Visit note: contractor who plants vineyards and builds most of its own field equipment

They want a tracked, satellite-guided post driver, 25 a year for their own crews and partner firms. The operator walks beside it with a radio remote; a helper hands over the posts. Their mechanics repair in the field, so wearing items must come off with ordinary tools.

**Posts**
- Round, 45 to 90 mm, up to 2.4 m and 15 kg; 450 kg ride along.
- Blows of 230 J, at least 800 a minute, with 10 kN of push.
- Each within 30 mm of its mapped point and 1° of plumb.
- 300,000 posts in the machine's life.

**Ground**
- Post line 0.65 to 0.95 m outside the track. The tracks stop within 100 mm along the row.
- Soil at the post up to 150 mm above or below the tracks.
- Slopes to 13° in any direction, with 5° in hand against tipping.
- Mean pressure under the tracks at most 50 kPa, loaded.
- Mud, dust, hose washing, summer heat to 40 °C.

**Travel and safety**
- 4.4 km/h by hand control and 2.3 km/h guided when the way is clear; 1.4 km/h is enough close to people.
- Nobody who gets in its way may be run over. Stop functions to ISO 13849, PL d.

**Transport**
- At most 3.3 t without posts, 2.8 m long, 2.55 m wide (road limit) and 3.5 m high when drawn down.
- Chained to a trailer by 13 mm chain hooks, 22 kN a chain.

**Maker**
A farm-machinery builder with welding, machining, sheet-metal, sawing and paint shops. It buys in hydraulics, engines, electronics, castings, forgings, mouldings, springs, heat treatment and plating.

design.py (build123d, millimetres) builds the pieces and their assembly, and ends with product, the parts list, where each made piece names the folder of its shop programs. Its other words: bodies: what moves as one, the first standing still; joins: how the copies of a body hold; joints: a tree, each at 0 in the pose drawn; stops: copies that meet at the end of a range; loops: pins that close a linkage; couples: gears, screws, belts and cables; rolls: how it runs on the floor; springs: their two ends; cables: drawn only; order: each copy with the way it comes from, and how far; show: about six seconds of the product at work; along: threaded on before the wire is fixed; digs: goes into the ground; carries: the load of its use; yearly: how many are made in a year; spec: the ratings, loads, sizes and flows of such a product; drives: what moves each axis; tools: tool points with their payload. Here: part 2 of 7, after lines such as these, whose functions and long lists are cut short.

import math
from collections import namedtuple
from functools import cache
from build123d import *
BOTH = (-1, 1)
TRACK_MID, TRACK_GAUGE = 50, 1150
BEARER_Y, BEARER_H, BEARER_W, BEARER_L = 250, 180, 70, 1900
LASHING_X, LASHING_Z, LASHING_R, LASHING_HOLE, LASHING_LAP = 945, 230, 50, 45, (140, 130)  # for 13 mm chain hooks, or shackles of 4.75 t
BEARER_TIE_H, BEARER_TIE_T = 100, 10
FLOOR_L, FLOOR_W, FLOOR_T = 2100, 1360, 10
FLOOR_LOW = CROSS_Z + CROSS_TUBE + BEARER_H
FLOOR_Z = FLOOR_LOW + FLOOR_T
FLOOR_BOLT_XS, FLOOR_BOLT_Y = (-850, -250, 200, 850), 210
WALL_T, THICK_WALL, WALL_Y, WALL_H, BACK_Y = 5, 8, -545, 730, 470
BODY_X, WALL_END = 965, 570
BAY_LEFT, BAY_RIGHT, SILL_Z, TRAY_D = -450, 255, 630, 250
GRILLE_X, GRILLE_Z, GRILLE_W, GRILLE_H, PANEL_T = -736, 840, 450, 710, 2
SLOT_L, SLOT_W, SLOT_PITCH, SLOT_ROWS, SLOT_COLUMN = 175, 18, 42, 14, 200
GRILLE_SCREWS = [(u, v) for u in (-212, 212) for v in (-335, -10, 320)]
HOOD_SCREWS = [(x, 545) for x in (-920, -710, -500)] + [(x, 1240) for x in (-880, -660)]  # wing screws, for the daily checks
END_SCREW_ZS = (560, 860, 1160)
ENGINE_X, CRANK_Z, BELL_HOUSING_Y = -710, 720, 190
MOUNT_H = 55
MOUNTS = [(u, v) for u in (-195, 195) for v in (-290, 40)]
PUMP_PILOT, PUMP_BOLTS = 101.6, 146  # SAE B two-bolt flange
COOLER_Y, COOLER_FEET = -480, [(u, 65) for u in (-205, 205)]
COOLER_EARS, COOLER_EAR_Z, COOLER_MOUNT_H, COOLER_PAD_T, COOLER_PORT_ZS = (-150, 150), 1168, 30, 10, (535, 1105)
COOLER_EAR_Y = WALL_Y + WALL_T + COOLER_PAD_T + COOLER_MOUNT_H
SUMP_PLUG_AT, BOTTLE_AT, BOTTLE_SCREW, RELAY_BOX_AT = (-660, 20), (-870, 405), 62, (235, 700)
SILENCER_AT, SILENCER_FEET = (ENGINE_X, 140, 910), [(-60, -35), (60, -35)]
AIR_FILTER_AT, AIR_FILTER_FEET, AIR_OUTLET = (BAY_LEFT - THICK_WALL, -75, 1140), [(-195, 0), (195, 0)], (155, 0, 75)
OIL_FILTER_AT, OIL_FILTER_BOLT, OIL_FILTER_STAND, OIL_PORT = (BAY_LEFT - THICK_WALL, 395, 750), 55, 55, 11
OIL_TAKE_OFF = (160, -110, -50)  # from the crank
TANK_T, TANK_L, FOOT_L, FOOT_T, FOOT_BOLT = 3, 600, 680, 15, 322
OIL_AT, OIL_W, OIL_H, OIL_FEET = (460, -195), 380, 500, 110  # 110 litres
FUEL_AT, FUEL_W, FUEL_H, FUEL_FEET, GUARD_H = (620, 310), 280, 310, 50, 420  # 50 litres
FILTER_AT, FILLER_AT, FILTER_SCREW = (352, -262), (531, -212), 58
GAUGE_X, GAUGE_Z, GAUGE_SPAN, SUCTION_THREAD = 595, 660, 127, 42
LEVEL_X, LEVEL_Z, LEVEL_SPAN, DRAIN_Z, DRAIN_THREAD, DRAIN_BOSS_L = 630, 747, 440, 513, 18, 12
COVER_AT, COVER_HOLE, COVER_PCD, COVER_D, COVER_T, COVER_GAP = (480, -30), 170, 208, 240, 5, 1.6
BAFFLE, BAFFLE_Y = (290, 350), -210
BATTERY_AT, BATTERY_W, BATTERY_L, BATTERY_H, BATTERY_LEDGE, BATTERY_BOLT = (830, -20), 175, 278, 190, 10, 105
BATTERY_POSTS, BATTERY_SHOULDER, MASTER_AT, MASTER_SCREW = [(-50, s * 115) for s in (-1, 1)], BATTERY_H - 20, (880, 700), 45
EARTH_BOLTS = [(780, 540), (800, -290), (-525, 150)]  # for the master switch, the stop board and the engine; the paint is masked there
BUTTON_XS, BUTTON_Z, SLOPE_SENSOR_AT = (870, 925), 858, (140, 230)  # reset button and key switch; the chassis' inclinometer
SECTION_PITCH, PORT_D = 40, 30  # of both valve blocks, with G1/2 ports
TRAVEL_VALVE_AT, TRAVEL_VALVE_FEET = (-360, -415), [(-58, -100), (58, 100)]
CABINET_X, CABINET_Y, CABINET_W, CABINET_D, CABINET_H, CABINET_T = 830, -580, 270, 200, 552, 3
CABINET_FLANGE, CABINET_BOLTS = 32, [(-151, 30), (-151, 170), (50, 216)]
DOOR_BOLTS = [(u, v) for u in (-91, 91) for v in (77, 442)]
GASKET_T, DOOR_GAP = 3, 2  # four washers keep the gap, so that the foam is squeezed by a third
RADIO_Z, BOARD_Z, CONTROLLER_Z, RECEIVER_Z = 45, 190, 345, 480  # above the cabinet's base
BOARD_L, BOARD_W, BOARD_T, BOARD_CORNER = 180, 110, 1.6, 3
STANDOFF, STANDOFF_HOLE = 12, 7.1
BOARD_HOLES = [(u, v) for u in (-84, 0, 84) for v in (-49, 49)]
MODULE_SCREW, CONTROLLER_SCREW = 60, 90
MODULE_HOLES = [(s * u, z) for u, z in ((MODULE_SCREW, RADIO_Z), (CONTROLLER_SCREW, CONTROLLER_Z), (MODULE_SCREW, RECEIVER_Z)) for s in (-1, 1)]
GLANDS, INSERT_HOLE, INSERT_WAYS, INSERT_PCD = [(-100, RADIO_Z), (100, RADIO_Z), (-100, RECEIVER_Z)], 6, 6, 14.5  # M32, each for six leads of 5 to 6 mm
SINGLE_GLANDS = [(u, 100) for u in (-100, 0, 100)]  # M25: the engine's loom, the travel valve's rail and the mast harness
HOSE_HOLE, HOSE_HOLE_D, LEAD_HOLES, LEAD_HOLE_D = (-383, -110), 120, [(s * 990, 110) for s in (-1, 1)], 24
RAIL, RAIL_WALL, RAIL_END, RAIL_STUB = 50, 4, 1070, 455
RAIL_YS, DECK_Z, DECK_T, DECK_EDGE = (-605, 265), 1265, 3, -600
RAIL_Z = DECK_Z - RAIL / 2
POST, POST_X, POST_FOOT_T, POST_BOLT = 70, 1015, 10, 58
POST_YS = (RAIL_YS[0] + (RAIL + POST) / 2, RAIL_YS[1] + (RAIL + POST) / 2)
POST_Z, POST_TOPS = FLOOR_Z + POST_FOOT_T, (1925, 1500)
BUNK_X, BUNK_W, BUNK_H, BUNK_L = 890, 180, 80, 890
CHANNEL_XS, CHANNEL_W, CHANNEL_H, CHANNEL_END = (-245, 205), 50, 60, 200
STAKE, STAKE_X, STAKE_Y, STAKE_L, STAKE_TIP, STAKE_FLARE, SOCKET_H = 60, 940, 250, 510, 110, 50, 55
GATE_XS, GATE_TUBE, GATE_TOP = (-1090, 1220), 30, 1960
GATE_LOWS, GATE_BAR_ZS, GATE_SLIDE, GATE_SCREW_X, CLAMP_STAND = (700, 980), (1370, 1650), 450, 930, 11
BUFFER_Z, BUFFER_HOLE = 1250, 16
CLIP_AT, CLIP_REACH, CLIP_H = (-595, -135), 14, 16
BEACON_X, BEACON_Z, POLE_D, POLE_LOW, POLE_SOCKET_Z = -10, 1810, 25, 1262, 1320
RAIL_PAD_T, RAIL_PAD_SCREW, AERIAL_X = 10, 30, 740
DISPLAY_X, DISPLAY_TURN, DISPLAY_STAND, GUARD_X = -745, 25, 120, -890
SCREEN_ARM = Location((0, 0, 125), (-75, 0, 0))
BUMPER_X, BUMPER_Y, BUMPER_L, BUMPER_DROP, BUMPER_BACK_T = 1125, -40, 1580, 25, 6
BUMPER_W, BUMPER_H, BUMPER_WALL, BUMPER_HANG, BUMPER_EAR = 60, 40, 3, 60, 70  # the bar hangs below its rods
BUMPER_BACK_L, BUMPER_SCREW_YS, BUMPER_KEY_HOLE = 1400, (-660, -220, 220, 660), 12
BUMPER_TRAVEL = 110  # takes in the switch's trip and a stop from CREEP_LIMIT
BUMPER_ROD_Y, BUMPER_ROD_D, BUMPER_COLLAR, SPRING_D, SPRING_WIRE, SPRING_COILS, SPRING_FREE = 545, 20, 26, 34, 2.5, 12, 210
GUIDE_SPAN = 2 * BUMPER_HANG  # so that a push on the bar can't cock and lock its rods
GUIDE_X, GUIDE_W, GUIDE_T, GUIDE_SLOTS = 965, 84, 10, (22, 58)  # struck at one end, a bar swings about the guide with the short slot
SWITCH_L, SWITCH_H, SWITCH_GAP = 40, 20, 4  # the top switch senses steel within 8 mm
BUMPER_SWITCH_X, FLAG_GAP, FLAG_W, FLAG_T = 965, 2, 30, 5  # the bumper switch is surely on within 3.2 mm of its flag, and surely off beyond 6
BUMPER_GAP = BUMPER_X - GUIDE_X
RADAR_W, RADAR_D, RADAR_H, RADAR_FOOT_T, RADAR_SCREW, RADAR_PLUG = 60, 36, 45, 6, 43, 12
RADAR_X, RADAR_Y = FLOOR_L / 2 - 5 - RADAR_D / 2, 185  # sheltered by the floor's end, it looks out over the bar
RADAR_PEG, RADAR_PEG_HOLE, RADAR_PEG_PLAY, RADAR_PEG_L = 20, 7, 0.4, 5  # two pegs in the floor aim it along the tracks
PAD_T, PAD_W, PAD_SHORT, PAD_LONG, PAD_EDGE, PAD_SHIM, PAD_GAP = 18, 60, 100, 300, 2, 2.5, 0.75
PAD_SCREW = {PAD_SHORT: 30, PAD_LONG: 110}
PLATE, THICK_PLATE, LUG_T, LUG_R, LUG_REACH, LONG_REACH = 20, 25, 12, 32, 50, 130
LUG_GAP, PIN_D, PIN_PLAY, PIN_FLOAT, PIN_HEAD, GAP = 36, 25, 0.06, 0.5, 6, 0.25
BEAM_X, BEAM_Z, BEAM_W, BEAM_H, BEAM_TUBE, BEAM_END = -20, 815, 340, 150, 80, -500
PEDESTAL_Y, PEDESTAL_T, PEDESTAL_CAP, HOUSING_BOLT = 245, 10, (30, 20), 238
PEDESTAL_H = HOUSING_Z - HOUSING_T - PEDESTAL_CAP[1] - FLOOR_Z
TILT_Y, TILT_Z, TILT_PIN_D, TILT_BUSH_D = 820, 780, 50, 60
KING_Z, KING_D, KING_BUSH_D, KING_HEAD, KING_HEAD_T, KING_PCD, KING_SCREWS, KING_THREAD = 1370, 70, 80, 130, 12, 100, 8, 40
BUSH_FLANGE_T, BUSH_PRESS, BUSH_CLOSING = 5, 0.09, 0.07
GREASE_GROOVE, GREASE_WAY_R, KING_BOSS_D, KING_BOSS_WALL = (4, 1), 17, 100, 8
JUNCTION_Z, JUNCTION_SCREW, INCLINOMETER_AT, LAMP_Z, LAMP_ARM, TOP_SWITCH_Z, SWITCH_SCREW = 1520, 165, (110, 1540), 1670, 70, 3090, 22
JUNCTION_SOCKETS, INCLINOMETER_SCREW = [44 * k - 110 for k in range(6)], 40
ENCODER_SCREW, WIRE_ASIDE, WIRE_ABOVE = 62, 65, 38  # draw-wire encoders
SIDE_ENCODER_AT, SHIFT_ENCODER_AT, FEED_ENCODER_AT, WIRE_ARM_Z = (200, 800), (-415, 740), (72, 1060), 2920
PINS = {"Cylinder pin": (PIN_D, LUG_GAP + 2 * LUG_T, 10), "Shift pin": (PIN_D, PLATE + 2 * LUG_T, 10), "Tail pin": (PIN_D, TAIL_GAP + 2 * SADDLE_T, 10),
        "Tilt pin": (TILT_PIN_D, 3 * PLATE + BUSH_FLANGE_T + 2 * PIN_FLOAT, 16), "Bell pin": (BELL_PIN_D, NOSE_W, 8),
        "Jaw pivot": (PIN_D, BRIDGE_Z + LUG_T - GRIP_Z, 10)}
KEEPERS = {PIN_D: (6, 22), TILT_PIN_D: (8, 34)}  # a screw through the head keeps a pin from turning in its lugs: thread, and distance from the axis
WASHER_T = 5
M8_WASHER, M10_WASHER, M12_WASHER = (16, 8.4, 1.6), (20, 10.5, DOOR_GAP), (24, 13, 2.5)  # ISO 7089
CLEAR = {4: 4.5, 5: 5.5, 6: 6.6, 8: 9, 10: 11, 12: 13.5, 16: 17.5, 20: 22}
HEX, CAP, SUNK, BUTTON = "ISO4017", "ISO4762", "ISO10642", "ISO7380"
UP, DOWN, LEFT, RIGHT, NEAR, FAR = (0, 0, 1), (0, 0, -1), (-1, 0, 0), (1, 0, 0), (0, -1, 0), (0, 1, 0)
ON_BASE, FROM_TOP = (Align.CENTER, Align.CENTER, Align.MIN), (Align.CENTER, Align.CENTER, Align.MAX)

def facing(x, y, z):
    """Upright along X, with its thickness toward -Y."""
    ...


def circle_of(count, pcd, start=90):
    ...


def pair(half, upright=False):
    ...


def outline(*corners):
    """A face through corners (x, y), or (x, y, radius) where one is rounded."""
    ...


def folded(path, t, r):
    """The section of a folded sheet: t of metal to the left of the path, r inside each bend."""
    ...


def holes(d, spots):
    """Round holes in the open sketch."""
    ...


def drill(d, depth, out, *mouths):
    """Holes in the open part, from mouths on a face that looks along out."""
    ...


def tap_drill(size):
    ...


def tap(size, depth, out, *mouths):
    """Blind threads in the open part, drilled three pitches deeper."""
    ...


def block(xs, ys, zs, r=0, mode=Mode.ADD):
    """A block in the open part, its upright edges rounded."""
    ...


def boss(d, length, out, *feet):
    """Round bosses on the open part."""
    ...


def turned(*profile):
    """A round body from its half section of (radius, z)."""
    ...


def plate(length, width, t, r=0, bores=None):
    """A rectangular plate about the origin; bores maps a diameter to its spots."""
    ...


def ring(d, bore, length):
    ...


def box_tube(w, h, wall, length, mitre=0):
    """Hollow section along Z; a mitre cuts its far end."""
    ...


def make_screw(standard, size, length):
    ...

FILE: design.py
def make_lashing_eye():
    """Welded on the web at each end of each bearer. The machine is chained to its trailer and towed by these; a crane takes it by a spreader
    and two slings under the tracks."""
    end, low = BEARER_L / 2 - LASHING_X - 10, FLOOR_LOW - BEARER_H - LASHING_Z
    root, top, slope = end - LASHING_LAP[0], low + LASHING_LAP[1], -LASHING_R / math.cos(math.radians(45))
    with BuildPart() as part:
        with BuildSketch():
            add(outline((root, top, 15), (root, slope - root, 30), (LASHING_R, slope - LASHING_R, LASHING_R), (LASHING_R, 25, 30), (end, low + 30, 30), (end, top, 15)))
            holes(LASHING_HOLE, [(0, 0)])
        extrude(amount=PLATE)
    return part.part


def make_bearer_tie():
    """Joins the bearers' ends, against the chains' sideways pull."""
    return plate(BEARER_TIE_T, BEARER_TIE_H, 2 * BEARER_Y)


# Chassis

def make_floor():
    with BuildPart() as floor:
        with BuildSketch():
            with Locations((0, TRACK_MID)):
                RectangleRounded(FLOOR_L, FLOOR_W, 15)
            holes(CLEAR[16], [(x, s * FLOOR_BOLT_Y) for x in FLOOR_BOLT_XS for s in BOTH])
            holes(10, [(ENGINE_X + u, v) for u, v in MOUNTS] + [(s * POST_X, y + e * POST_BOLT) for s in BOTH for y in POST_YS for e in BOTH])
            holes(10, [(OIL_AT[0] + s * OIL_FEET, OIL_AT[1] + e * FOOT_BOLT) for s in BOTH for e in BOTH])
            holes(10, [(FUEL_AT[0] + e * FOOT_BOLT, FUEL_AT[1] + s * FUEL_FEET) for s in BOTH for e in BOTH])
            holes(8, [(ENGINE_X + u, COOLER_Y + v) for u, v in COOLER_FEET] + [(BATTERY_AT[0] + s * BATTERY_BOLT, BATTERY_AT[1]) for s in BOTH])
            holes(8, [(CABINET_X + u, CABINET_Y + v) for u, v in CABINET_BOLTS] + EARTH_BOLTS)
            holes(6, [(s * BUMPER_SWITCH_X, e * SWITCH_SCREW) for s in BOTH for e in BOTH])
            holes(6, [(s * RADAR_X, RADAR_Y + e * RADAR_SCREW) for s in BOTH for e in BOTH])
            holes(RADAR_PEG_HOLE, [(s * RADAR_X, RADAR_Y + e * RADAR_PEG) for s in BOTH for e in BOTH])
            holes(6, [(SLOPE_SENSOR_AT[0], SLOPE_SENSOR_AT[1] + s * INCLINOMETER_SCREW) for s in BOTH])
            holes(5, [(BOTTLE_AT[0] + s * BOTTLE_SCREW, BOTTLE_AT[1]) for s in BOTH])
            holes(60, [SUMP_PLUG_AT, FUEL_AT])  # under the drains of sump and fuel tank
            holes(HOSE_HOLE_D, [HOSE_HOLE])  # hoses to the travel drives
            holes(LEAD_HOLE_D, LEAD_HOLES)  # leads of the bumper switches and radars
        extrude(amount=FLOOR_T)
    return floor.part


def make_floor_edge():
    return plate(10, 30, 2 * (POST_X - POST / 2))


def make_side_wall():
    """Near wall, with the cooler's opening and the window of the slide bay."""
    sill = SILL_Z - FLOOR_Z
    with BuildPart() as wall:
        with BuildSketch():
            add(outline((-BODY_X, 0), (WALL_END, 0), (WALL_END, WALL_H), (-BODY_X, WALL_H)))
            add(outline((BAY_LEFT + 5, sill + 115, 20), (-290, sill, 20), (BAY_RIGHT - 5, sill, 8), (BAY_RIGHT - 5, WALL_H - 45, 8), (BAY_LEFT + 5, WALL_H - 45, 8)),
                mode=Mode.SUBTRACT)
            with Locations((GRILLE_X, GRILLE_Z - FLOOR_Z - 15)):
                RectangleRounded(GRILLE_W - 56, GRILLE_H - 90, 15, mode=Mode.SUBTRACT)
            holes(5, [(GRILLE_X + u, GRILLE_Z - FLOOR_Z + v) for u, v in GRILLE_SCREWS])
        extrude(amount=WALL_T)
    return wall.part


def make_grille():
    with BuildPart() as grille:
        with BuildSketch():
            RectangleRounded(GRILLE_W, GRILLE_H, 6)
            with Locations((0, -25)), GridLocations(SLOT_COLUMN, SLOT_PITCH, 2, SLOT_ROWS):
                SlotOverall(SLOT_L, SLOT_W, mode=Mode.SUBTRACT)
            holes(CLEAR[5], GRILLE_SCREWS)
        extrude(amount=PANEL_T)
    return grille.part


def bulkhead_face(shoulder, *falling):
    """Full height up to shoulder, then falling through corners (y, z) to the back."""
    near = WALL_Y + WALL_T
    return outline((near, 0), (BACK_Y, 0), *[(y, z - FLOOR_Z) for y, z in falling[::-1]], (shoulder, WALL_H), (near, WALL_H))


def make_engine_bulkhead():
    with BuildPart() as wall:
        with BuildSketch():
            add(bulkhead_face(270, (BACK_Y, 990)))
            for y, z, width, height in (-190, 70, 140, 110), (85, 90, 150, 150), (335, 85, 150, 140), (375, 400, 140, 170), (-345, 625, 70, 70):
                with Locations((y, z)):
                    RectangleRounded(width, height, 30, mode=Mode.SUBTRACT)  # hoses and harness
            holes(8, [(AIR_FILTER_AT[1] + u, AIR_FILTER_AT[2] - FLOOR_Z) for u, _ in AIR_FILTER_FEET])
            holes(8, [(OIL_FILTER_AT[1] + s * OIL_FILTER_BOLT, OIL_FILTER_AT[2] - FLOOR_Z) for s in BOTH])
            holes(6, [(SIDE_ENCODER_AT[0] + s * ENCODER_SCREW, SIDE_ENCODER_AT[1] - FLOOR_Z) for s in BOTH])
            holes(5, [(RELAY_BOX_AT[0] + s * MODULE_SCREW, RELAY_BOX_AT[1] - FLOOR_Z) for s in BOTH])
        extrude(amount=THICK_WALL)
    return wall.part


def make_tank_bulkhead():
    with BuildPart() as wall:
        with BuildSketch():
            add(bulkhead_face(-30, (70, 980), (BACK_Y, 895)))
            for y, z, width, height in (-175, 80, 140, 130), (95, 85, 150, 140), (-200, 595, 260, 130):
                with Locations((y, z)):
                    RectangleRounded(width, height, 30, mode=Mode.SUBTRACT)  # hoses and harness
        extrude(amount=WALL_T)
    return wall.part


def make_bay_tray():
    shift = (BAY_LEFT + BAY_RIGHT) / 2, WALL_Y + WALL_T + TRAY_D / 2
    return plate(BAY_RIGHT - BAY_LEFT, TRAY_D, THICK_WALL, 0, {8: [(TRAVEL_VALVE_AT[0] + u - shift[0], TRAVEL_VALVE_AT[1] + v - shift[1]) for u, v in TRAVEL_VALVE_FEET]})


def make_engine_sill():
    width, middle = BODY_X + BAY_LEFT, (BAY_LEFT - BODY_X) / 2
    return plate(width, 100, WALL_T, 0, {5: [(x - middle, z - FLOOR_Z - 50) for x, z in HOOD_SCREWS[:3]]})


def make_tank_guard():
    """Carries the master switch, the reset button and the key switch."""
    x, z = (BAY_RIGHT + BODY_X) / 2, FLOOR_Z + GUARD_H / 2
    return plate(BODY_X - BAY_RIGHT, GUARD_H, WALL_T, 0, {5: [(MASTER_AT[0] - x, MASTER_AT[1] - z + v) for _, v in pair(MASTER_SCREW, True)],
                                                          22.5: [(u - x, BUTTON_Z - z) for u in BUTTON_XS]})


def make_engine_hood():
    """Far side of the engine bay."""
    back, top = BACK_Y + WALL_T, RAIL_YS[1] + RAIL / 2
    with BuildPart() as hood:
        with BuildSketch(Plane.YZ):
            add(folded([(top, DECK_Z - 5 - FLOOR_Z), (top, 1200 - FLOOR_Z), (back, 1000 - FLOOR_Z), (back, 40)], PANEL_T, 3))
        extrude(amount=BODY_X + BAY_LEFT)
        for x, z in HOOD_SCREWS:
            drill(CLEAR[5], PANEL_T, FAR, (x + BODY_X, (back if z < 1000 else top) + PANEL_T, z - FLOOR_Z))
        drill(22, PANEL_T, FAR, (BODY_X - GATE_SCREW_X, top + PANEL_T, RAIL_Z - FLOOR_Z))
    return hood.part


def make_end_panel():
    """Slotted for the cooling air, with a hole for the tail pipe."""
    width, middle = POST_YS[1] - POST_YS[0], sum(END_SCREW_ZS) / 3
    with BuildPart() as panel:
        with BuildSketch():
            RectangleRounded(width + 50, 680, 6)
            with Locations((-110, -60)), GridLocations(SLOT_COLUMN, SLOT_PITCH, 2, 8):
                SlotOverall(SLOT_L, SLOT_W, mode=Mode.SUBTRACT)
            holes(CLEAR[5], [(s * width / 2, z - middle) for s in BOTH for z in END_SCREW_ZS])
            holes(60, [(SILENCER_AT[1] + 45 - sum(POST_YS) / 2, SILENCER_AT[2] + 90 - middle)])
        extrude(amount=PANEL_T)
    return panel.part


def make_pedestal():
    """A web under each end of the slide housing."""
    with BuildPart() as web:
        with BuildSketch():
            Rectangle(BAY_RIGHT - BAY_LEFT, PEDESTAL_H, align=(Align.CENTER, Align.MIN))
            with Locations((-170, 90)):
                RectangleRounded(170, 130, 30, mode=Mode.SUBTRACT)  # hoses and harness
        extrude(amount=PEDESTAL_T)
    return web.part


def make_pedestal_cap():
    """Flat bar on the web; the housing is bolted to it."""
    width, t = PEDESTAL_CAP
    with BuildPart() as cap:
        Box(width, t, BAY_RIGHT - BAY_LEFT, align=ON_BASE)
        drill(12, t, FAR, *[(0, t / 2, BEAM_X + s * HOUSING_BOLT - BAY_LEFT) for s in BOTH])
    return cap.part


# Tanks

def tank_shell(width, height):
    """Bottom and both ends, folded from one sheet."""
    half = TANK_L / 2
    with BuildPart() as shell:
        with BuildSketch(Plane.XZ):
            add(folded([(-half, height), (-half, 0), (half, 0), (half, height)], TANK_T, 4))
        extrude(amount=width / 2 - TANK_T, both=True)
    return shell.part


def tank_side(height):
    return outline((-TANK_L / 2, 0, 7), (TANK_L / 2, 0, 7), (TANK_L / 2, height), (-TANK_L / 2, height))


def make_oil_tank_shell():
    ports = [(x, z + s * span / 2) for x, z, span in ((GAUGE_X, GAUGE_Z, GAUGE_SPAN), (LEVEL_X, LEVEL_Z, LEVEL_SPAN)) for s in BOTH]
    with BuildPart() as shell:
        add(tank_shell(OIL_W, OIL_H))
        for d, spots in (CLEAR[12], ports), (DRAIN_THREAD + 1, [(GAUGE_X, DRAIN_Z)]):
            drill(d, TANK_T, LEFT, *[(-TANK_L / 2, OIL_AT[0] - x, z - FLOOR_Z - FOOT_T) for x, z in spots])
    return shell.part


def make_oil_tank_side(port):
    with BuildPart() as side:
        with BuildSketch():
            add(tank_side(OIL_H))
            if port:
                holes(SUCTION_THREAD + 8, [(20, 70)])
        extrude(amount=TANK_T)
    return side.part


def make_oil_tank_lid():
    filter_at, filler_at, cover_at = [(y - OIL_AT[1], OIL_AT[0] - x) for x, y in (FILTER_AT, FILLER_AT, COVER_AT)]
    screws = [(filter_at[0] + u, filter_at[1]) for u, _ in pair(FILTER_SCREW)] + [(cover_at[0] + u, cover_at[1] + v) for u, v in circle_of(6, COVER_PCD)]
    return plate(TANK_L, OIL_W, 8, 0, {90: [filter_at], 8: screws, 36: [filler_at], COVER_HOLE: [cover_at]})


def cover(t, bore=0):
    with BuildPart() as part:
        with BuildSketch():
            Circle(COVER_D / 2)
            holes(CLEAR[8], circle_of(6, COVER_PCD))
            if bore:
                holes(bore, [(0, 0)])
        extrude(amount=t)
    return part.part


def make_cleaning_cover():
    return cover(COVER_T)


def make_cover_gasket():
    """Squeezed by a fifth."""
    return cover(2, COVER_HOLE)


def make_oil_baffle():
    """Stands between return filter and strainer."""
    return plate(*BAFFLE, TANK_T)


def make_drain_boss():
    return ring(32, DRAIN_THREAD, DRAIN_BOSS_L)


def make_drain_valve():
    """Opens when a hose is screwed on in place of its cap, M18 x 1.5."""
    with BuildPart() as valve:
        with BuildSketch():
            RegularPolygon(11, 6, major_radius=False)
        extrude(amount=8)
        add(turned((0, -DRAIN_BOSS_L), (DRAIN_THREAD / 2, -DRAIN_BOSS_L), (DRAIN_THREAD / 2, 24, 2), (0, 24)))
    return valve.part


def make_suction_boss():
    return ring(70, SUCTION_THREAD, FOOT_T)


def make_fuel_tank_shell():
    with BuildPart() as shell:
        add(tank_shell(FUEL_W, FUEL_H))
        drill(DRAIN_THREAD + 1, TANK_T, DOWN, (0, 0, 0))
    return shell.part


def make_fuel_tank_side():
    with BuildPart() as side:
        extrude(tank_side(FUEL_H), TANK_T)
    return side.part


def make_fuel_tank_lid():
    return plate(TANK_L, FUEL_W, 8, 0, {36: [(200, 70), (-220, -60)]})


def make_tank_foot():
    with BuildPart() as foot:
        Box(50, FOOT_T, FOOT_L)
        drill(CLEAR[10], FOOT_T, FAR, *[(0, FOOT_T / 2, s * FOOT_BOLT) for s in BOTH])
    return foot.part


def make_return_filter():
    with BuildPart() as unit:
        add(plate(2 * FILTER_SCREW + 22, 104, 12, 20, {CLEAR[8]: pair(FILTER_SCREW)}))
        add(turned((0, -400), (20, -400), (20, -200), (44, -190), (44, 0), (46, 0), (46, 62), (30, 75), (0, 75)))
        boss(28, 62, FAR, (-16, 0, 40), (16, 0, 40))
    return unit.part


def make_filler_cap():
    """Breather cap with an M36 x 1.5 neck."""
    return turned((0, -12), (18, -12), (18, 0), (24, 0), (24, 18), (38, 18), (38, 46), (30, 54), (0, 54))


def make_fuel_pickup():
    with BuildPart() as unit:
        add(turned((0, -290), (6, -290), (6, -12), (18, -12), (18, 0), (26, 0), (26, 30), (0, 30)))
        boss(9, 40, LEFT, (0, -10, 18), (0, 10, 18))
    return unit.part


def make_strainer():
    """Suction strainer that screws in from outside, M42 x 1.5, with a 32 mm bore."""
    r = SUCTION_THREAD / 2
    return turned((16, -150), (r - 1.5, -150), (r - 1.5, -20), (r, -20), (r, 0), (30, 0), (30, 12), (r, 12), (r, 35), (16, 35))


def make_sight_gauge():
    """Shows when the oil runs low."""
    return plate(32, GAUGE_SPAN + 36, 18, 10, {12.5: pair(GAUGE_SPAN / 2, True)})


def make_level_tube():
    """Shows the oil over the tank's whole height; it is filled to 90 litres."""
    ends = [(0, s * LEVEL_SPAN / 2) for s in BOTH]
    with BuildPart() as tube:
        boss(24, 18, UP, *[(u, v, 0) for u, v in ends])
        boss(14, LEVEL_SPAN, FAR, (*ends[0], 9))
        drill(12.5, 18, UP, *[(u, v, 18) for u, v in ends])
    return tube.part


def make_gauge_bolt():
    """Hollow, to let the oil into the gauge."""
    with BuildPart() as bolt:
        add(make_screw(HEX, 12, 35))
        drill(5, 30, DOWN, (0, 0, -35))
        drill(4, 12, RIGHT, (6, 0, -9))
    return bolt.part


# Power pack

def make_engine():
    """Three-cylinder diesel with its crank along Y; SAE 5 housing and SAE B pump plate at the far end."""
    foot = FLOOR_Z + MOUNT_H - CRANK_Z
    with BuildPart() as engine:
        block((-110, 110), (-330, 80), (-185, -90), 25)  # sump
        block((-135, 135), (-350, 90), (-90, 70), 15)  # crankcase
        block((-95, 95), (-345, 80), (70, 215), 15)  # cylinders
        block((-105, 105), (-340, 70), (215, 300), 12)  # head
        block((-70, 70), (-325, 55), (300, 355), 30)  # rocker cover
        boss(45, 18, UP, (0, -250, 355))
        boss(356, BELL_HOUSING_Y - 90, FAR, (0, 90, 0))
        block((-80, 80), (90, BELL_HOUSING_Y), (140, SILENCER_AT[2] - CRANK_Z))
        boss(100, 35, NEAR, (0, -350, 0))  # pulley
        boss(90, 75, NEAR, (0, -330, 130))  # water pump and fan
        with Locations(facing(0, -385, 130)), PolarLocations(105, 7):
            Box(140, 55, 22)
        boss(120, 140, FAR, (-150, -250, 150))  # alternator
        boss(90, 110, FAR, (-165, -110, -15))  # starter
        boss(60, 300, FAR, (-125, -260, 260), (125, -260, 260))  # manifolds
        block((130, 195), (-230, -60), (10, 150), 10)  # injection pump
        boss(75, 45, RIGHT, (130, *OIL_TAKE_OFF[1:]))  # take-off plate for the remote oil filter
        boss(18, 45, FAR, *[Vector(OIL_TAKE_OFF) + (0, 0, s * OIL_PORT) for s in BOTH])
        block((-205, -120), (30, 80), (35, 70), 10)  # side filler with dipstick, reached through the hood
        boss(30, 290, (0, 0.94, 0.34), (-188, 60, 54))
        boss(44, 22, (0, 0.94, 0.34), (-188, 328, 151))
        boss(24, 10, DOWN, (SUMP_PLUG_AT[0] - ENGINE_X, SUMP_PLUG_AT[1], -185))
        for u, v in MOUNTS:
            block(sorted((u / 2, u * 1.16)), (v - 35, v + 35), (foot, foot + 14), 8)
            block(sorted((u / 2, u * 0.7)), (v - 30, v + 30), (foot, -80))
        drill(CLEAR[10], 14, DOWN, *[(u, v, foot) for u, v in MOUNTS])
        drill(PUMP_PILOT + 0.05, 10, FAR, (0, BELL_HOUSING_Y, 0))
        drill(22.3, 45, FAR, (0, BELL_HOUSING_Y, 0))  # coupling with a 13-tooth spline
        drill(12, 25, FAR, *[(u, BELL_HOUSING_Y, 0) for u, _ in pair(PUMP_BOLTS / 2)])
        drill(8, 16, UP, *[(u, SILENCER_AT[1] + v, SILENCER_AT[2] - CRANK_Z) for u, v in SILENCER_FEET])
    return engine.part


def make_engine_mount():
    with BuildPart() as mount:
        add(turned((0, -10), (5, -10), (5, 0), (38, 0), (38, 5), (32, MOUNT_H / 2), (38, MOUNT_H - 5), (38, MOUNT_H), (0, MOUNT_H)))
        drill(10, 20, UP, (0, 0, MOUNT_H))
    return mount.part


def make_pump():
    """Tandem gear pump."""
    with BuildPart() as pump:
        with BuildSketch():
            SlotOverall(PUMP_BOLTS + 30, 50)
            Circle(62)
            holes(CLEAR[12], pair(PUMP_BOLTS / 2))
        extrude(amount=14)
        boss(PUMP_PILOT, 9, DOWN, (0, 0, 0))
        boss(22.2, 41, DOWN, (0, 0, 0))
        block((-52, 52), (-70, 60), (14, 110), 25)
        block((-45, 45), (-62, 52), (110, 120), 20)
        block((-52, 52), (-70, 60), (120, 205), 25)
        boss(30, 75, NEAR, (0, 0, 70), (0, 0, 165))  # outlets
        boss(48, 64, FAR, (0, 0, 140))  # inlet
    return pump.part


def make_cooler():
    """Radiator and oil cooler side by side, with the fan's shroud, two feet and two ears."""
    low, top = [z - FLOOR_Z for z in COOLER_PORT_ZS]
    ear, ear_z = COOLER_EAR_Y - COOLER_Y, COOLER_EAR_Z - FLOOR_Z
    with BuildPart() as cooler:
        block((-225, 225), (-45, 40), (COOLER_MOUNT_H, 90), 8)
        block((-215, 215), (-35, 35), (90, 600))
        block((-225, 225), (-45, 40), (600, 660), 8)
        boss(45, 22, UP, (-90, 0, 660))
        boss(400, 70, FAR, (0, 35, CRANK_Z + 130 - FLOOR_Z))
        drill(372, 70, FAR, (0, 105, CRANK_Z + 130 - FLOOR_Z))
        boss(30, 25, FAR, (-120, 40, top), (-120, 40, low), (170, 40, top), (130, 40, low))
        for u, v in COOLER_FEET:
            block((u - 20, u + 20), (30, v + 20), (COOLER_MOUNT_H, COOLER_MOUNT_H + 6))
            drill(CLEAR[8], 6, UP, (u, v, COOLER_MOUNT_H + 6))
        for u in COOLER_EARS:
            block((u - 20, u + 20), (ear, ear + 6), (650, ear_z + 20))
            drill(CLEAR[8], 6, FAR, (u, ear + 6, ear_z))
    return cooler.part


def make_cooler_mount():
    with BuildPart() as mount:
        add(turned((0, -9), (4, -9), (4, 0), (20, 0), (20, COOLER_MOUNT_H), (0, COOLER_MOUNT_H)))
        drill(8, 12, UP, (0, 0, COOLER_MOUNT_H))
    return mount.part


def make_cooler_pad():
    return plate(44, 44, COOLER_PAD_T, 5, {8: [(0, 0)]})

def make_coolant_bottle():
    """The radiator is checked and topped up here, behind the hood."""
    with BuildPart() as bottle:
        add(plate(2 * BOTTLE_SCREW + 16, 40, 4, 6, {CLEAR[5]: pair(BOTTLE_SCREW)}))
        block((-48, 48), (-38, 38), (0, 220), 15)
        boss(44, 25, UP, (15, 0, 220))
        boss(10, 15, UP, (-28, 0, 220))
    return bottle.part


def make_relay_box():
    return module(100, 70, 45, MODULE_SCREW)


def make_silencer():
    """With the particulate filter."""
    with BuildPart() as unit:
        add(plate(160, 100, 6, 8, {CLEAR[8]: SILENCER_FEET}))
        block((-50, 50), (10, 45), (6, 40))
        boss(130, 380, RIGHT, (-190, 45, 90))
        boss(42, 40, LEFT, (-190, 45, 90))
        boss(42, 75, NEAR, (-125, 45, 90))
    return unit.part


def make_air_filter():
    """Its cap faces the hood, and the element comes out over the silencer."""
    with BuildPart() as unit:
        add(plate(420, 50, 6, 8, {CLEAR[8]: AIR_FILTER_FEET}))
        block((-90, 90), (-20, 20), (6, 30))
        boss(120, 260, RIGHT, (-130, 0, 75))
        boss(128, 30, RIGHT, (-130, 0, 75))  # cap
        boss(45, 80, FAR, (90, 0, 75))  # inlet
        block((130, AIR_OUTLET[0] + 23), (-45, 23), (52, 98), 8)  # outlet elbow
    return unit.part


def make_oil_filter():
    """Remote head for the engine's spin-on filter, just behind the hood; the can hangs along -Y."""
    with BuildPart() as unit:
        add(plate(2 * OIL_FILTER_BOLT + 24, 44, 6, 6, {CLEAR[8]: pair(OIL_FILTER_BOLT)}))
        block((-38, 38), (-22, 22), (0, OIL_FILTER_STAND + 38), 6)
        boss(75, 100, NEAR, (0, -22, OIL_FILTER_STAND))
    return unit.part


def make_travel_valve():
    """Two inlets and two proportional sections, with their hose fittings on top; the ports for the bank are in the end plate."""
    rows = [(k - 1.5) * SECTION_PITCH for k in range(4)]
    with BuildPart() as valve:
        add(plate(140, 230, 8, 8, {CLEAR[8]: TRAVEL_VALVE_FEET}))
        for v in rows:
            block((-50, 50), (v - SECTION_PITCH / 2 + 0.5, v + SECTION_PITCH / 2 - 0.5), (8, 90), 4)
        boss(36, 140, RIGHT, *[(-70, v, 55) for v in rows])
        boss(PORT_D, 40, UP, *[(u, v, 90) for u in (-28, 28) for v in rows])
        boss(36, 21, FAR, *[(u, 2 * SECTION_PITCH - 1, 50) for u in (-24, 24)])
    return valve.part


def make_battery():
    """Case L3 with B13 base ledges."""
    half, end = BATTERY_W / 2, BATTERY_L / 2
    with BuildPart() as battery:
        block((-half, half), (-end, end), (0, BATTERY_LEDGE), 8)
        block((8 - half, half - 8), (-end, end), (0, BATTERY_SHOULDER), 8)
        block((8 - half, half - 8), (-90, 90), (BATTERY_SHOULDER, BATTERY_H), 8)
        boss(18, 18, UP, *[(u, v, BATTERY_SHOULDER) for u, v in BATTERY_POSTS])
    return battery.part


def make_fuse_terminal():
    """Clamps the plus post, and carries a fuse for each lead under its cover."""
    with BuildPart() as terminal:
        block((-20, 50), (-20, 20), (0, 40), 6)
        drill(18, 20, DOWN, (0, 0, 0))
    return terminal.part


def make_master_switch():
    with BuildPart() as switch:
        add(module(70, 70, 50, MASTER_SCREW))
        boss(50, 16, UP, (0, 0, 50))
        block((-30, 30), (-6, 6), (66, 84), 4)
    return switch.part


def make_battery_frame():
    with BuildPart() as frame:
        add(plate(2 * BATTERY_BOLT + 30, BATTERY_L + 30, BATTERY_LEDGE, 15, {11: pair(BATTERY_BOLT)}))
        block((-BATTERY_W / 2 - GAP, BATTERY_W / 2 + GAP), (-BATTERY_L / 2 - GAP, BATTERY_L / 2 + GAP), (0, BATTERY_LEDGE), 6, Mode.SUBTRACT)
    return frame.part


def make_battery_clamp():
    return plate(2 * (BATTERY_BOLT - BATTERY_W / 2 + 7), 100, 6, 6, {CLEAR[8]: [(0, 0)]})


# Control cabinet

def make_cabinet_shell():
    half = CABINET_W / 2
    inside = CABINET_D - CABINET_T
    with BuildPart() as shell:
        with BuildSketch():
            add(folded([(half, 0), (half, CABINET_D), (-half, CABINET_D), (-half, 0)], CABINET_T, 4))
        extrude(amount=CABINET_H)
        drill(STANDOFF_HOLE, CABINET_T, NEAR, *[(u, inside, BOARD_Z + v) for u, v in BOARD_HOLES], *[(u, inside, z) for u, z in MODULE_HOLES])
        for d, spots in (32.5, GLANDS), (25.5, SINGLE_GLANDS):
            drill(d, CABINET_T, NEAR, *[(u, inside, z) for u, z in spots])
    return shell.part


def make_cabinet_base():
    """Bolted down outside the shell, which stays tight."""
    left, back = -CABINET_W / 2 - CABINET_FLANGE, CABINET_D + CABINET_FLANGE
    with BuildPart() as base:
        with BuildSketch():
            add(outline((left, 0, 8), (CABINET_W / 2, 0), (CABINET_W / 2, back, 8), (left, back, 8)))
            holes(CLEAR[8], CABINET_BOLTS)
        extrude(amount=CABINET_T)
    return base.part


def make_cabinet_roof():
    return plate(CABINET_W, CABINET_D, CABINET_T, 0, {CLEAR[5]: [(-100 + u, -60) for u, _ in pair(SWITCH_SCREW)], 16: [(-100, -50)]})


def door_opening():
    with BuildSketch() as opening:
        with Locations((0, CABINET_H / 2)):
            RectangleRounded(CABINET_W - 50, CABINET_H - 40, 25)
        with Locations(*[(u * 1.15, v) for u, v in DOOR_BOLTS]):
            SlotOverall(64, 36, mode=Mode.SUBTRACT)
    return opening.sketch


def door_face():
    half = CABINET_W / 2
    return outline((-half, 0, 25), (half, 0, 25), (half, CABINET_H + 3, 50), (-half, CABINET_H + 3, 50))


def make_cabinet_front():
    with BuildPart() as front:
        with BuildSketch():
            Rectangle(CABINET_W, CABINET_H, align=(Align.CENTER, Align.MIN))
            add(door_opening(), mode=Mode.SUBTRACT)
            holes(CLEAR[10], DOOR_BOLTS)
        extrude(amount=WALL_T)
    return front.part


def make_door_gasket():
    """Closed-cell EPDM."""
    with BuildPart() as gasket:
        with BuildSketch():
            add(door_face())
            add(door_opening(), mode=Mode.SUBTRACT)
            holes(M10_WASHER[0] + 1, DOOR_BOLTS)
        extrude(amount=GASKET_T)
    return gasket.part


def make_cabinet_door():
    with BuildPart() as door:
        with BuildSketch():
            add(door_face())
            holes(CLEAR[10], DOOR_BOLTS)
        extrude(amount=CABINET_T)
    return door.part


def module(length, width, height, screw_at, size=5, flange=4):
    """A sealed box with two fixing ears and a keyed plug."""
    with BuildPart() as box:
        add(plate(2 * screw_at + 3 * size, min(width, 30), flange, 4, {CLEAR[size]: pair(screw_at)}))
        block((-length / 2, length / 2), (-width / 2, width / 2), (0, height), 4)
        block((-length / 4, length / 4), (-width / 4, width / 4), (height, height + 10), 2)
    return box.part


def make_controller():
    return module(160, 130, 45, CONTROLLER_SCREW)


def make_receiver():
    return module(100, 70, 40, MODULE_SCREW)


def make_radio():
    return module(100, 50, 35, MODULE_SCREW)


def make_stop_board():
    """Fuses, a socket for each stop device, and three force-guided relays that feed the valves."""
    return plate(BOARD_L, BOARD_W, BOARD_T, BOARD_CORNER, {4.3: BOARD_HOLES})


def make_stop_station():
    with BuildPart() as station:
        add(plate(2 * SWITCH_SCREW + 22, 60, 4, 4, {CLEAR[5]: pair(SWITCH_SCREW)}))
        block((-33, 33), (-30, -12), (4, 95), 4)
        block((-14, 14), (-12, 30), (4, 95), 4)
        drill(22, 18, NEAR, (0, -30, 60))
        boss(15, CABINET_T + 3, DOWN, (0, 10, 0))
        drill(7, 30, DOWN, (0, 10, -CABINET_T - 3))
    return station.part


def make_stop_button():
    return turned((0, -18), (11, -18), (11, 0), (14, 0), (14, 14), (20, 14), (20, 24), (12, 30), (0, 31))


def make_reset_button():
    return turned((0, -40), (11, -40), (11, 0), (15, 0), (15, 8), (11, 8), (11, 11, 2), (0, 11))


def make_key_switch():
    with BuildPart() as switch:
        add(turned((0, -40), (11, -40), (11, 0), (15, 0), (15, 12), (0, 12)))
        block((-2, 2), (-11, 11), (12, 34), 1)
    return switch.part


def make_aerial():
    """Whip of the radio remote."""
    with BuildPart() as aerial:
        add(plate(2 * RAIL_PAD_SCREW + 20, 26, 6, 8, {CLEAR[8]: pair(RAIL_PAD_SCREW)}))
        add(turned((0, 0), (13, 0), (13, 34), (4, 48), (1.5, 60), (1.5, 190), (0, 190)))
    return aerial.part


# Post rack

def make_near_rail():
    with BuildPart() as rail:
        add(box_tube(RAIL, RAIL, RAIL_WALL, 2 * RAIL_END))
        drill(CLEAR[10], RAIL_WALL, LEFT, *[(-RAIL / 2, 0, RAIL_END + s * GATE_SCREW_X) for s in BOTH])
        drill(CLEAR[8], RAIL_WALL, LEFT, *[(-RAIL / 2, 0, RAIL_END + BEACON_X + u) for u, _ in pair(RAIL_PAD_SCREW)])
    return rail.part


def make_far_rail(side):
    """A stub from the rack's end inward; the left one also carries the hood and the display, the right one the aerial."""
    start = -RAIL_END if side < 0 else RAIL_END - RAIL_STUB
    with BuildPart() as rail:
        add(box_tube(RAIL, RAIL, RAIL_WALL, RAIL_STUB))
        drill(CLEAR[10], RAIL_WALL, RIGHT, (RAIL / 2, 0, side * GATE_SCREW_X - start))
        if side < 0:
            drill(5, RAIL_WALL, RIGHT, *[(RAIL / 2, 0, x - start) for x, _ in HOOD_SCREWS[3:]])
        drill(CLEAR[8], RAIL_WALL, FAR, *[(0, RAIL / 2, (DISPLAY_X if side < 0 else AERIAL_X) + u - start) for u, _ in pair(RAIL_PAD_SCREW)])
    return rail.part


def make_rail_pad():
    """Gives the bolts of beacon, display and aerial their thread."""
    return plate(2 * RAIL_PAD_SCREW + 24, 26, RAIL_PAD_T, 4, {8: pair(RAIL_PAD_SCREW)})


def post(top):
    with BuildPart() as part:
        add(box_tube(POST, POST, WALL_T, top - POST_Z))
        drill(5, WALL_T, RIGHT, *[(POST / 2, 0, z - POST_Z) for z in END_SCREW_ZS])
    return part.part


def make_near_post():
    """Carries the rack, and goes on above it as a stake."""
    return post(POST_TOPS[0])


def make_far_post():
    return post(POST_TOPS[1])


def make_post_foot():
    return plate(POST + 20, 2 * POST_BOLT + 34, POST_FOOT_T, 8, {CLEAR[10]: pair(POST_BOLT, True)})


def make_post_cap():
    return plate(POST - 2, POST - 2, DECK_T, 9)


def make_bunk():
    """The posts lie on two of these."""
    return box_tube(BUNK_W, BUNK_H, 4, BUNK_L)


def make_channel_rail():
    return box_tube(CHANNEL_W, CHANNEL_H, 3, CHANNEL_END - DECK_EDGE)


def make_channel_tie():
    return box_tube(CHANNEL_W, CHANNEL_H, 3, CHANNEL_XS[1] - CHANNEL_XS[0] - CHANNEL_W)


def make_far_tie():
    return box_tube(40, 40, 3, BUNK_X - BUNK_W / 2 - CHANNEL_XS[1] + CHANNEL_W / 2)


def tuck(wall):
    """How far a deck reaches under a tube's round corner."""
    return round(2 * wall - math.sqrt(4 * wall ** 2 - (2 * wall - DECK_T) ** 2), 2)


def make_left_deck():
    left, right = BUNK_W / 2 - BUNK_X - tuck(4), CHANNEL_XS[0] - CHANNEL_W / 2 + tuck(3)
    with BuildPart() as deck:
        with BuildSketch():
            add(outline((left, DECK_EDGE), (right, DECK_EDGE), (right, 150), (-630, 230), (left, 230)))
            holes(CLEAR[6], [CLIP_AT])
        extrude(amount=DECK_T)
    return deck.part


def make_lead_clip():
    """Holds the display's lead up under the deck, clear of the engine."""
    with BuildPart() as clip:
        block((-8, CLIP_REACH + 8), (-8, 8), (0, CLIP_H), 3)
        drill(6, 12, DOWN, (0, 0, 0))
        drill(6.5, 16, FAR, (CLIP_REACH, 8, CLIP_H / 2))
    return clip.part


def make_right_deck():
    """With holes over the oil tank's filter and filler."""
    left, right = CHANNEL_XS[1] + CHANNEL_W / 2 - tuck(3), BUNK_X - BUNK_W / 2 + tuck(4)
    with BuildPart() as deck:
        with BuildSketch():
            add(outline((left, DECK_EDGE), (right, DECK_EDGE), (right, 225), (left, 110)))
            holes(100, [FILTER_AT])
            holes(36, [FILLER_AT])
        extrude(amount=DECK_T)
    return deck.part


def make_stake_socket():
    with BuildPart() as socket:
        add(box_tube(POST, POST, 4, SOCKET_H))
        drill(CLEAR[10], 4, LEFT, (-POST / 2, 0, 30))
    return socket.part


def make_stake():
    return box_tube(STAKE, STAKE, 3, STAKE_L, -STAKE_FLARE / 2)


def make_stake_tip():
    return box_tube(STAKE, STAKE, 3, STAKE_TIP, -STAKE_FLARE / 2)


def make_display_guard():
    with BuildPart() as guard:
        extrude(outline((-50, 0), (0, 0), (90, 110, 15), (90, 200, 15), (0, 200, 15), (-50, 70, 15)), WALL_T)
    return guard.part


def make_gate_slide():
    return box_tube(40, 40, 3, GATE_SLIDE)


def make_gate_upright(end):
    with BuildPart() as upright:
        add(box_tube(GATE_TUBE, GATE_TUBE, 2, GATE_TOP - GATE_LOWS[end]))
        drill(BUFFER_HOLE, 2, NEAR, (0, -GATE_TUBE / 2, BUFFER_Z - GATE_LOWS[end]))
    return upright.part


def make_gate_buffer():
    r = BUFFER_HOLE / 2 + 0.2
    return turned((0, -8), (r, -8), (r, 0), (14, 0), (14, 14, 9), (0, 14))


def make_gate_sleeve():
    with BuildPart() as sleeve:
        add(box_tube(40, 40, 4, 100))
        drill(CLEAR[10], 4, RIGHT, (20, 0, 50))
    return sleeve.part


def make_gate_bar():
    """The posts' ends butt against it."""
    return box_tube(GATE_TUBE, 80, 2, RAIL_YS[1] - RAIL_YS[0] - 40)


def make_clamp_lever():
    with BuildPart() as lever:
        boss(10, 16, DOWN, (0, 0, 0))
        boss(20, 30, UP, (0, 0, 0))
        boss(12, 75, (0.94, 0, 0.34), (0, 0, 20))
    return lever.part


def make_beacon_bracket():
    return plate(90, 90, 6, 6, {CLEAR[8]: [(u, -RAIL / 2) for u, _ in pair(RAIL_PAD_SCREW)]})


def make_beacon_pole():
    return ring(POLE_D, POLE_D - 5, BEACON_Z - POLE_LOW)


def make_pole_socket():
    return ring(32, POLE_D + 0.25, 45)


def make_beacon_plate():
    with BuildPart() as disc:
        with BuildSketch():
            Circle(50)
            holes(16, [(0, 0)])
            holes(5, pair(24))
        extrude(amount=WALL_T)
    return disc.part


def make_beacon_stem():
    with BuildPart() as stem:
        add(plate(62, 30, 4, 10, {CLEAR[5]: pair(24)}))
        add(turned((0, -WALL_T - 3), (7.5, -WALL_T - 3), (7.5, 0), (14, 0), (14, 85), (18, 95), (18, 108), (0, 108)))
        drill(8, 120, UP, (0, 0, 108))
        drill(20, 15, UP, (0, 0, 108))
    return stem.part


def make_pole_grommet():
    return turned((3.2, -3), (POLE_D / 2, -3), (POLE_D / 2, 0), (10.2, 0), (10.2, 12), (3.2, 12))


def make_beacon():
    return turned((0, -12), (10, -12), (10, 0), (52, 0), (58, 14), (56, 112, 42), (0, 118))


def make_display_mount():
    with BuildPart() as mount:
        add(plate(2 * RAIL_PAD_SCREW + 20, 36, 6, 12, {CLEAR[8]: pair(RAIL_PAD_SCREW)}))
        boss(32, DISPLAY_STAND, UP, (0, 0, 0))
        drill(12, 25, UP, (0, 0, DISPLAY_STAND))
    return mount.part


def make_display():
    """10-inch guidance screen on its ball arm; it faces the mast side."""
    with BuildPart() as display:
        boss(12, 20, DOWN, (0, 0, 0))
        boss(26, 125, UP, (0, 0, 0))
        with Locations((0, 0, 125)):
            Sphere(22)
        with Locations(SCREEN_ARM):
            Cylinder(18, 35, align=ON_BASE)
            with Locations((0, 0, 30)):
                add(plate(225, 160, 32, 12))
    return display.part


# Bumpers

def make_bumper():
    """Reaches across both tracks."""
    with BuildPart() as bar:
        add(box_tube(BUMPER_W, BUMPER_H, BUMPER_WALL, BUMPER_L))
        for d, s in (CLEAR[6], -1), (BUMPER_KEY_HOLE, 1):
            drill(d, BUMPER_WALL, (s, 0, 0), *[(s * BUMPER_W / 2, 0, BUMPER_L / 2 + BUMPER_Y - y) for y in BUMPER_SCREW_YS])
    return bar.part


def make_bumper_back():
    """Backs the bar, with an ear up to each rod."""
    foot = BUMPER_H / 2 - BUMPER_HANG
    with BuildPart() as back:
        with BuildSketch():
            with Locations((0, -BUMPER_HANG)):
                RectangleRounded(BUMPER_BACK_L, BUMPER_H, 6)
            with Locations(*pair(BUMPER_ROD_Y)):
                add(outline((-BUMPER_EAR, foot), (BUMPER_EAR, foot), (BUMPER_EAR / 2, 20, 12), (-BUMPER_EAR / 2, 20, 12)))
            holes(CLEAR[10], pair(BUMPER_ROD_Y))
            holes(6, [(y, -BUMPER_HANG) for y in BUMPER_SCREW_YS])
        extrude(amount=BUMPER_BACK_T)
    return back.part


def bumper_rod_profile():
    r, step, end = BUMPER_ROD_D / 2 - 0.1, GUIDE_SPAN + BUMPER_TRAVEL, GUIDE_SPAN + BUMPER_GAP
    return [(r - 1, 0), (r, 1), (r, step), (BUMPER_COLLAR / 2, step), (BUMPER_COLLAR / 2, end - 1), (BUMPER_COLLAR / 2 - 1, end)]


def make_bumper_rod():
    with BuildPart() as rod:
        add(turned((0, 0), *bumper_rod_profile(), (0, GUIDE_SPAN + BUMPER_GAP)))
        tap(10, pin_thread(10), DOWN, (0, 0, 0))
        tap(10, pin_thread(10), UP, (0, 0, GUIDE_SPAN + BUMPER_GAP))
    return rod.part


def make_bumper_guide(slotted):
    """Hangs under the floor."""
    with BuildPart() as guide:
        with BuildSketch():
            add(outline((-GUIDE_W / 2, BUMPER_DROP), (-GUIDE_W / 2, -BUMPER_DROP, 10), (GUIDE_W / 2, -BUMPER_DROP, 10), (GUIDE_W / 2, BUMPER_DROP)))
            SlotOverall(GUIDE_SLOTS[slotted], BUMPER_ROD_D + 0.4, mode=Mode.SUBTRACT)
        extrude(amount=GUIDE_T)
    return guide.part


def make_bumper_spring():
    return ring(SPRING_D, SPRING_D - 2 * SPRING_WIRE, BUMPER_GAP)


def switch_body():
    with BuildPart() as body:
        add(plate(2 * SWITCH_SCREW + 18, 30, 6, 4, {CLEAR[6]: pair(SWITCH_SCREW)}))
        block((-14, 14), (-SWITCH_L / 2, SWITCH_L / 2), (0, SWITCH_H), 4)
    return body.part


def make_bumper_switch():
    """Senses through its inner end, and has its plug at the outer one; it is set to FLAG_GAP in its slots."""
    with BuildPart() as switch:
        add(switch_body())
        boss(14, 12, FAR, (0, SWITCH_L / 2, SWITCH_H / 2))
        with BuildSketch(), Locations(*pair(SWITCH_SCREW)):
            SlotCenterToCenter(6, CLEAR[6], rotation=90)
        extrude(amount=6, mode=Mode.SUBTRACT)
    return switch.part


def make_bumper_flag():
    """Reaches under the switch and stands up behind it. The bar pushes it straight away from the switch, which opens the stop chain
    within 4 mm, or 8 at one rod."""
    face, low = BUMPER_SWITCH_X - SWITCH_L / 2 - FLAG_GAP - BUMPER_X, BUMPER_H / 2 - BUMPER_HANG - FLAG_T
    with BuildPart() as flag:
        with BuildSketch(Plane.XZ):
            add(folded([(0, low), (face, low), (face, BUMPER_DROP - 2)], FLAG_T, 8))
        extrude(amount=FLAG_W / 2, both=True)
    return flag.part


def make_radar():
    """Hangs by its foot and looks along +Y, with its keyed M12 plug at the back."""
    with BuildPart() as radar:
        add(plate(2 * RADAR_SCREW + 18, RADAR_D, RADAR_FOOT_T, 4, {CLEAR[6]: pair(RADAR_SCREW)}))
        block((-RADAR_W / 2, RADAR_W / 2), (-RADAR_D / 2, RADAR_D / 2), (0, RADAR_H), 4)
        boss(14, RADAR_PLUG, NEAR, (0, -RADAR_D / 2, RADAR_H / 2))
        boss(RADAR_PEG_HOLE - RADAR_PEG_PLAY, RADAR_PEG_L, DOWN, *[(s * RADAR_PEG, 0, 0) for s in BOTH])
        chamfer(radar.edges().group_by(Axis.Z)[0], 1)
    return radar.part


# Pads, pins, bushes and cylinders

@cache
def make_pad(length):
    """Screwed from behind."""
    with BuildPart() as pad:
        Box(length, PAD_W, PAD_T, align=ON_BASE)
        chamfer(pad.edges().group_by(Axis.Z)[-1], PAD_EDGE)
        drill(8, PAD_T, UP, *[(u, v, PAD_T) for u, v in pair(PAD_SCREW[length])])
    return pad.part


def make_pad_shim(length):
    """The pack is drawn as one leaf."""
    return plate(length, PAD_W, PAD_SHIM, 0, {CLEAR[8]: pair(PAD_SCREW[length])})


def pad_holes(length, spots, upright=False):
    return [(x + u, y + v) for x, y in spots for u, v in pair(PAD_SCREW[length], upright)]


def pin_profile(d, grip):
    """Half section from the tip to the top of the head, which bears at z = 0."""
    r, tip, head = (d - PIN_PLAY) / 2, -grip - PIN_FLOAT, sum(KEEPERS[d]) + 1 if d in KEEPERS else d / 2 + 4.5
    return [(r - 1, tip), (r, tip + 1), (r, 0), (head, 0), (head, PIN_HEAD - 1), (head - 1, PIN_HEAD)]


def pin_thread(size):
    return min(2 * size + 4, 30)


def grease_way():
    """How far under a tilt pin's head its grease comes out, at the bush's groove."""
    return PLATE + PIN_FLOAT + BUSH_FLANGE_T + PLATE / 2


@cache
def make_pin(name):
    d, grip, thread = PINS[name]
    with BuildPart() as pin:
        add(turned((0, -grip - PIN_FLOAT), *pin_profile(d, grip), (0, PIN_HEAD)))
        tap(thread, pin_thread(thread), DOWN, (0, 0, -grip - PIN_FLOAT))
        if d in KEEPERS:
            drill(CLEAR[KEEPERS[d][0]], PIN_HEAD, UP, (KEEPERS[d][1], 0, PIN_HEAD))
        if name == "Tilt pin":
            drill(6, 8, UP, (-GREASE_WAY_R, 0, PIN_HEAD))
            drill(tap_drill(6), PIN_HEAD + grease_way() + 4, UP, (-GREASE_WAY_R, 0, PIN_HEAD))
            drill(4, d / 2 - GREASE_WAY_R, LEFT, (-d / 2, 0, -grease_way()))
    return pin.part


@cache
def make_end_washer(pin, thread, t=WASHER_T):
    return ring(pin + 11, CLEAR[thread], t)


def bush_profile(d):
    r, flange = (d + BUSH_PRESS) / 2, d / 2 + 9
    return [(r - 1, -PLATE), (r, 2 - PLATE), (r, 0), (flange, 0), (flange, BUSH_FLANGE_T)]


def bush(bore, d):
    r, (width, depth) = (bore + BUSH_CLOSING) / 2, GREASE_GROOVE
    near, far = (width - PLATE) / 2, -(width + PLATE) / 2
    return turned((r, -PLATE), *bush_profile(d), (r + 1, BUSH_FLANGE_T), (r, BUSH_FLANGE_T - 1), (r, near), (r + depth, near), (r + depth, far), (r, far))


def make_tilt_bush():
    return bush(TILT_PIN_D, TILT_BUSH_D)


def make_king_bush():
    return bush(KING_D, KING_BUSH_D)


def pin_holes(d, side=1):
    """A pin's bore and the thread of its keeper screw, in the open sketch."""
    size, reach = KEEPERS[d]
    holes(d, [(0, 0)])
    holes(size, [(side * reach, 0)])


@cache
def make_lug(reach=LUG_REACH):
    """Its root lies reach along X from the pin."""
    with BuildPart() as lug:
        with BuildSketch():
            Circle(LUG_R)
            Rectangle(reach, 2 * LUG_R, align=(Align.MIN, Align.CENTER))
            pin_holes(PIN_D)
        extrude(amount=LUG_T)
    return lug.part


def eye(pin, width, z):
    """A bushed eye across X on the open part; all but the gripper's have a grease nipple."""
    boss(pin + 2 * min(15, 0.7 * pin), width, RIGHT, (-width / 2, 0, z))
    if pin >= PIN_D:
        boss(7, pin / 2 + 25, FAR, (0, 0, z))
    drill(pin + 0.04, width, RIGHT, (width / 2, 0, z))


def ram_floor(ram):
    """Where the bore begins."""
    return (45, 35) if ram.bore > 25 else (30, 20)
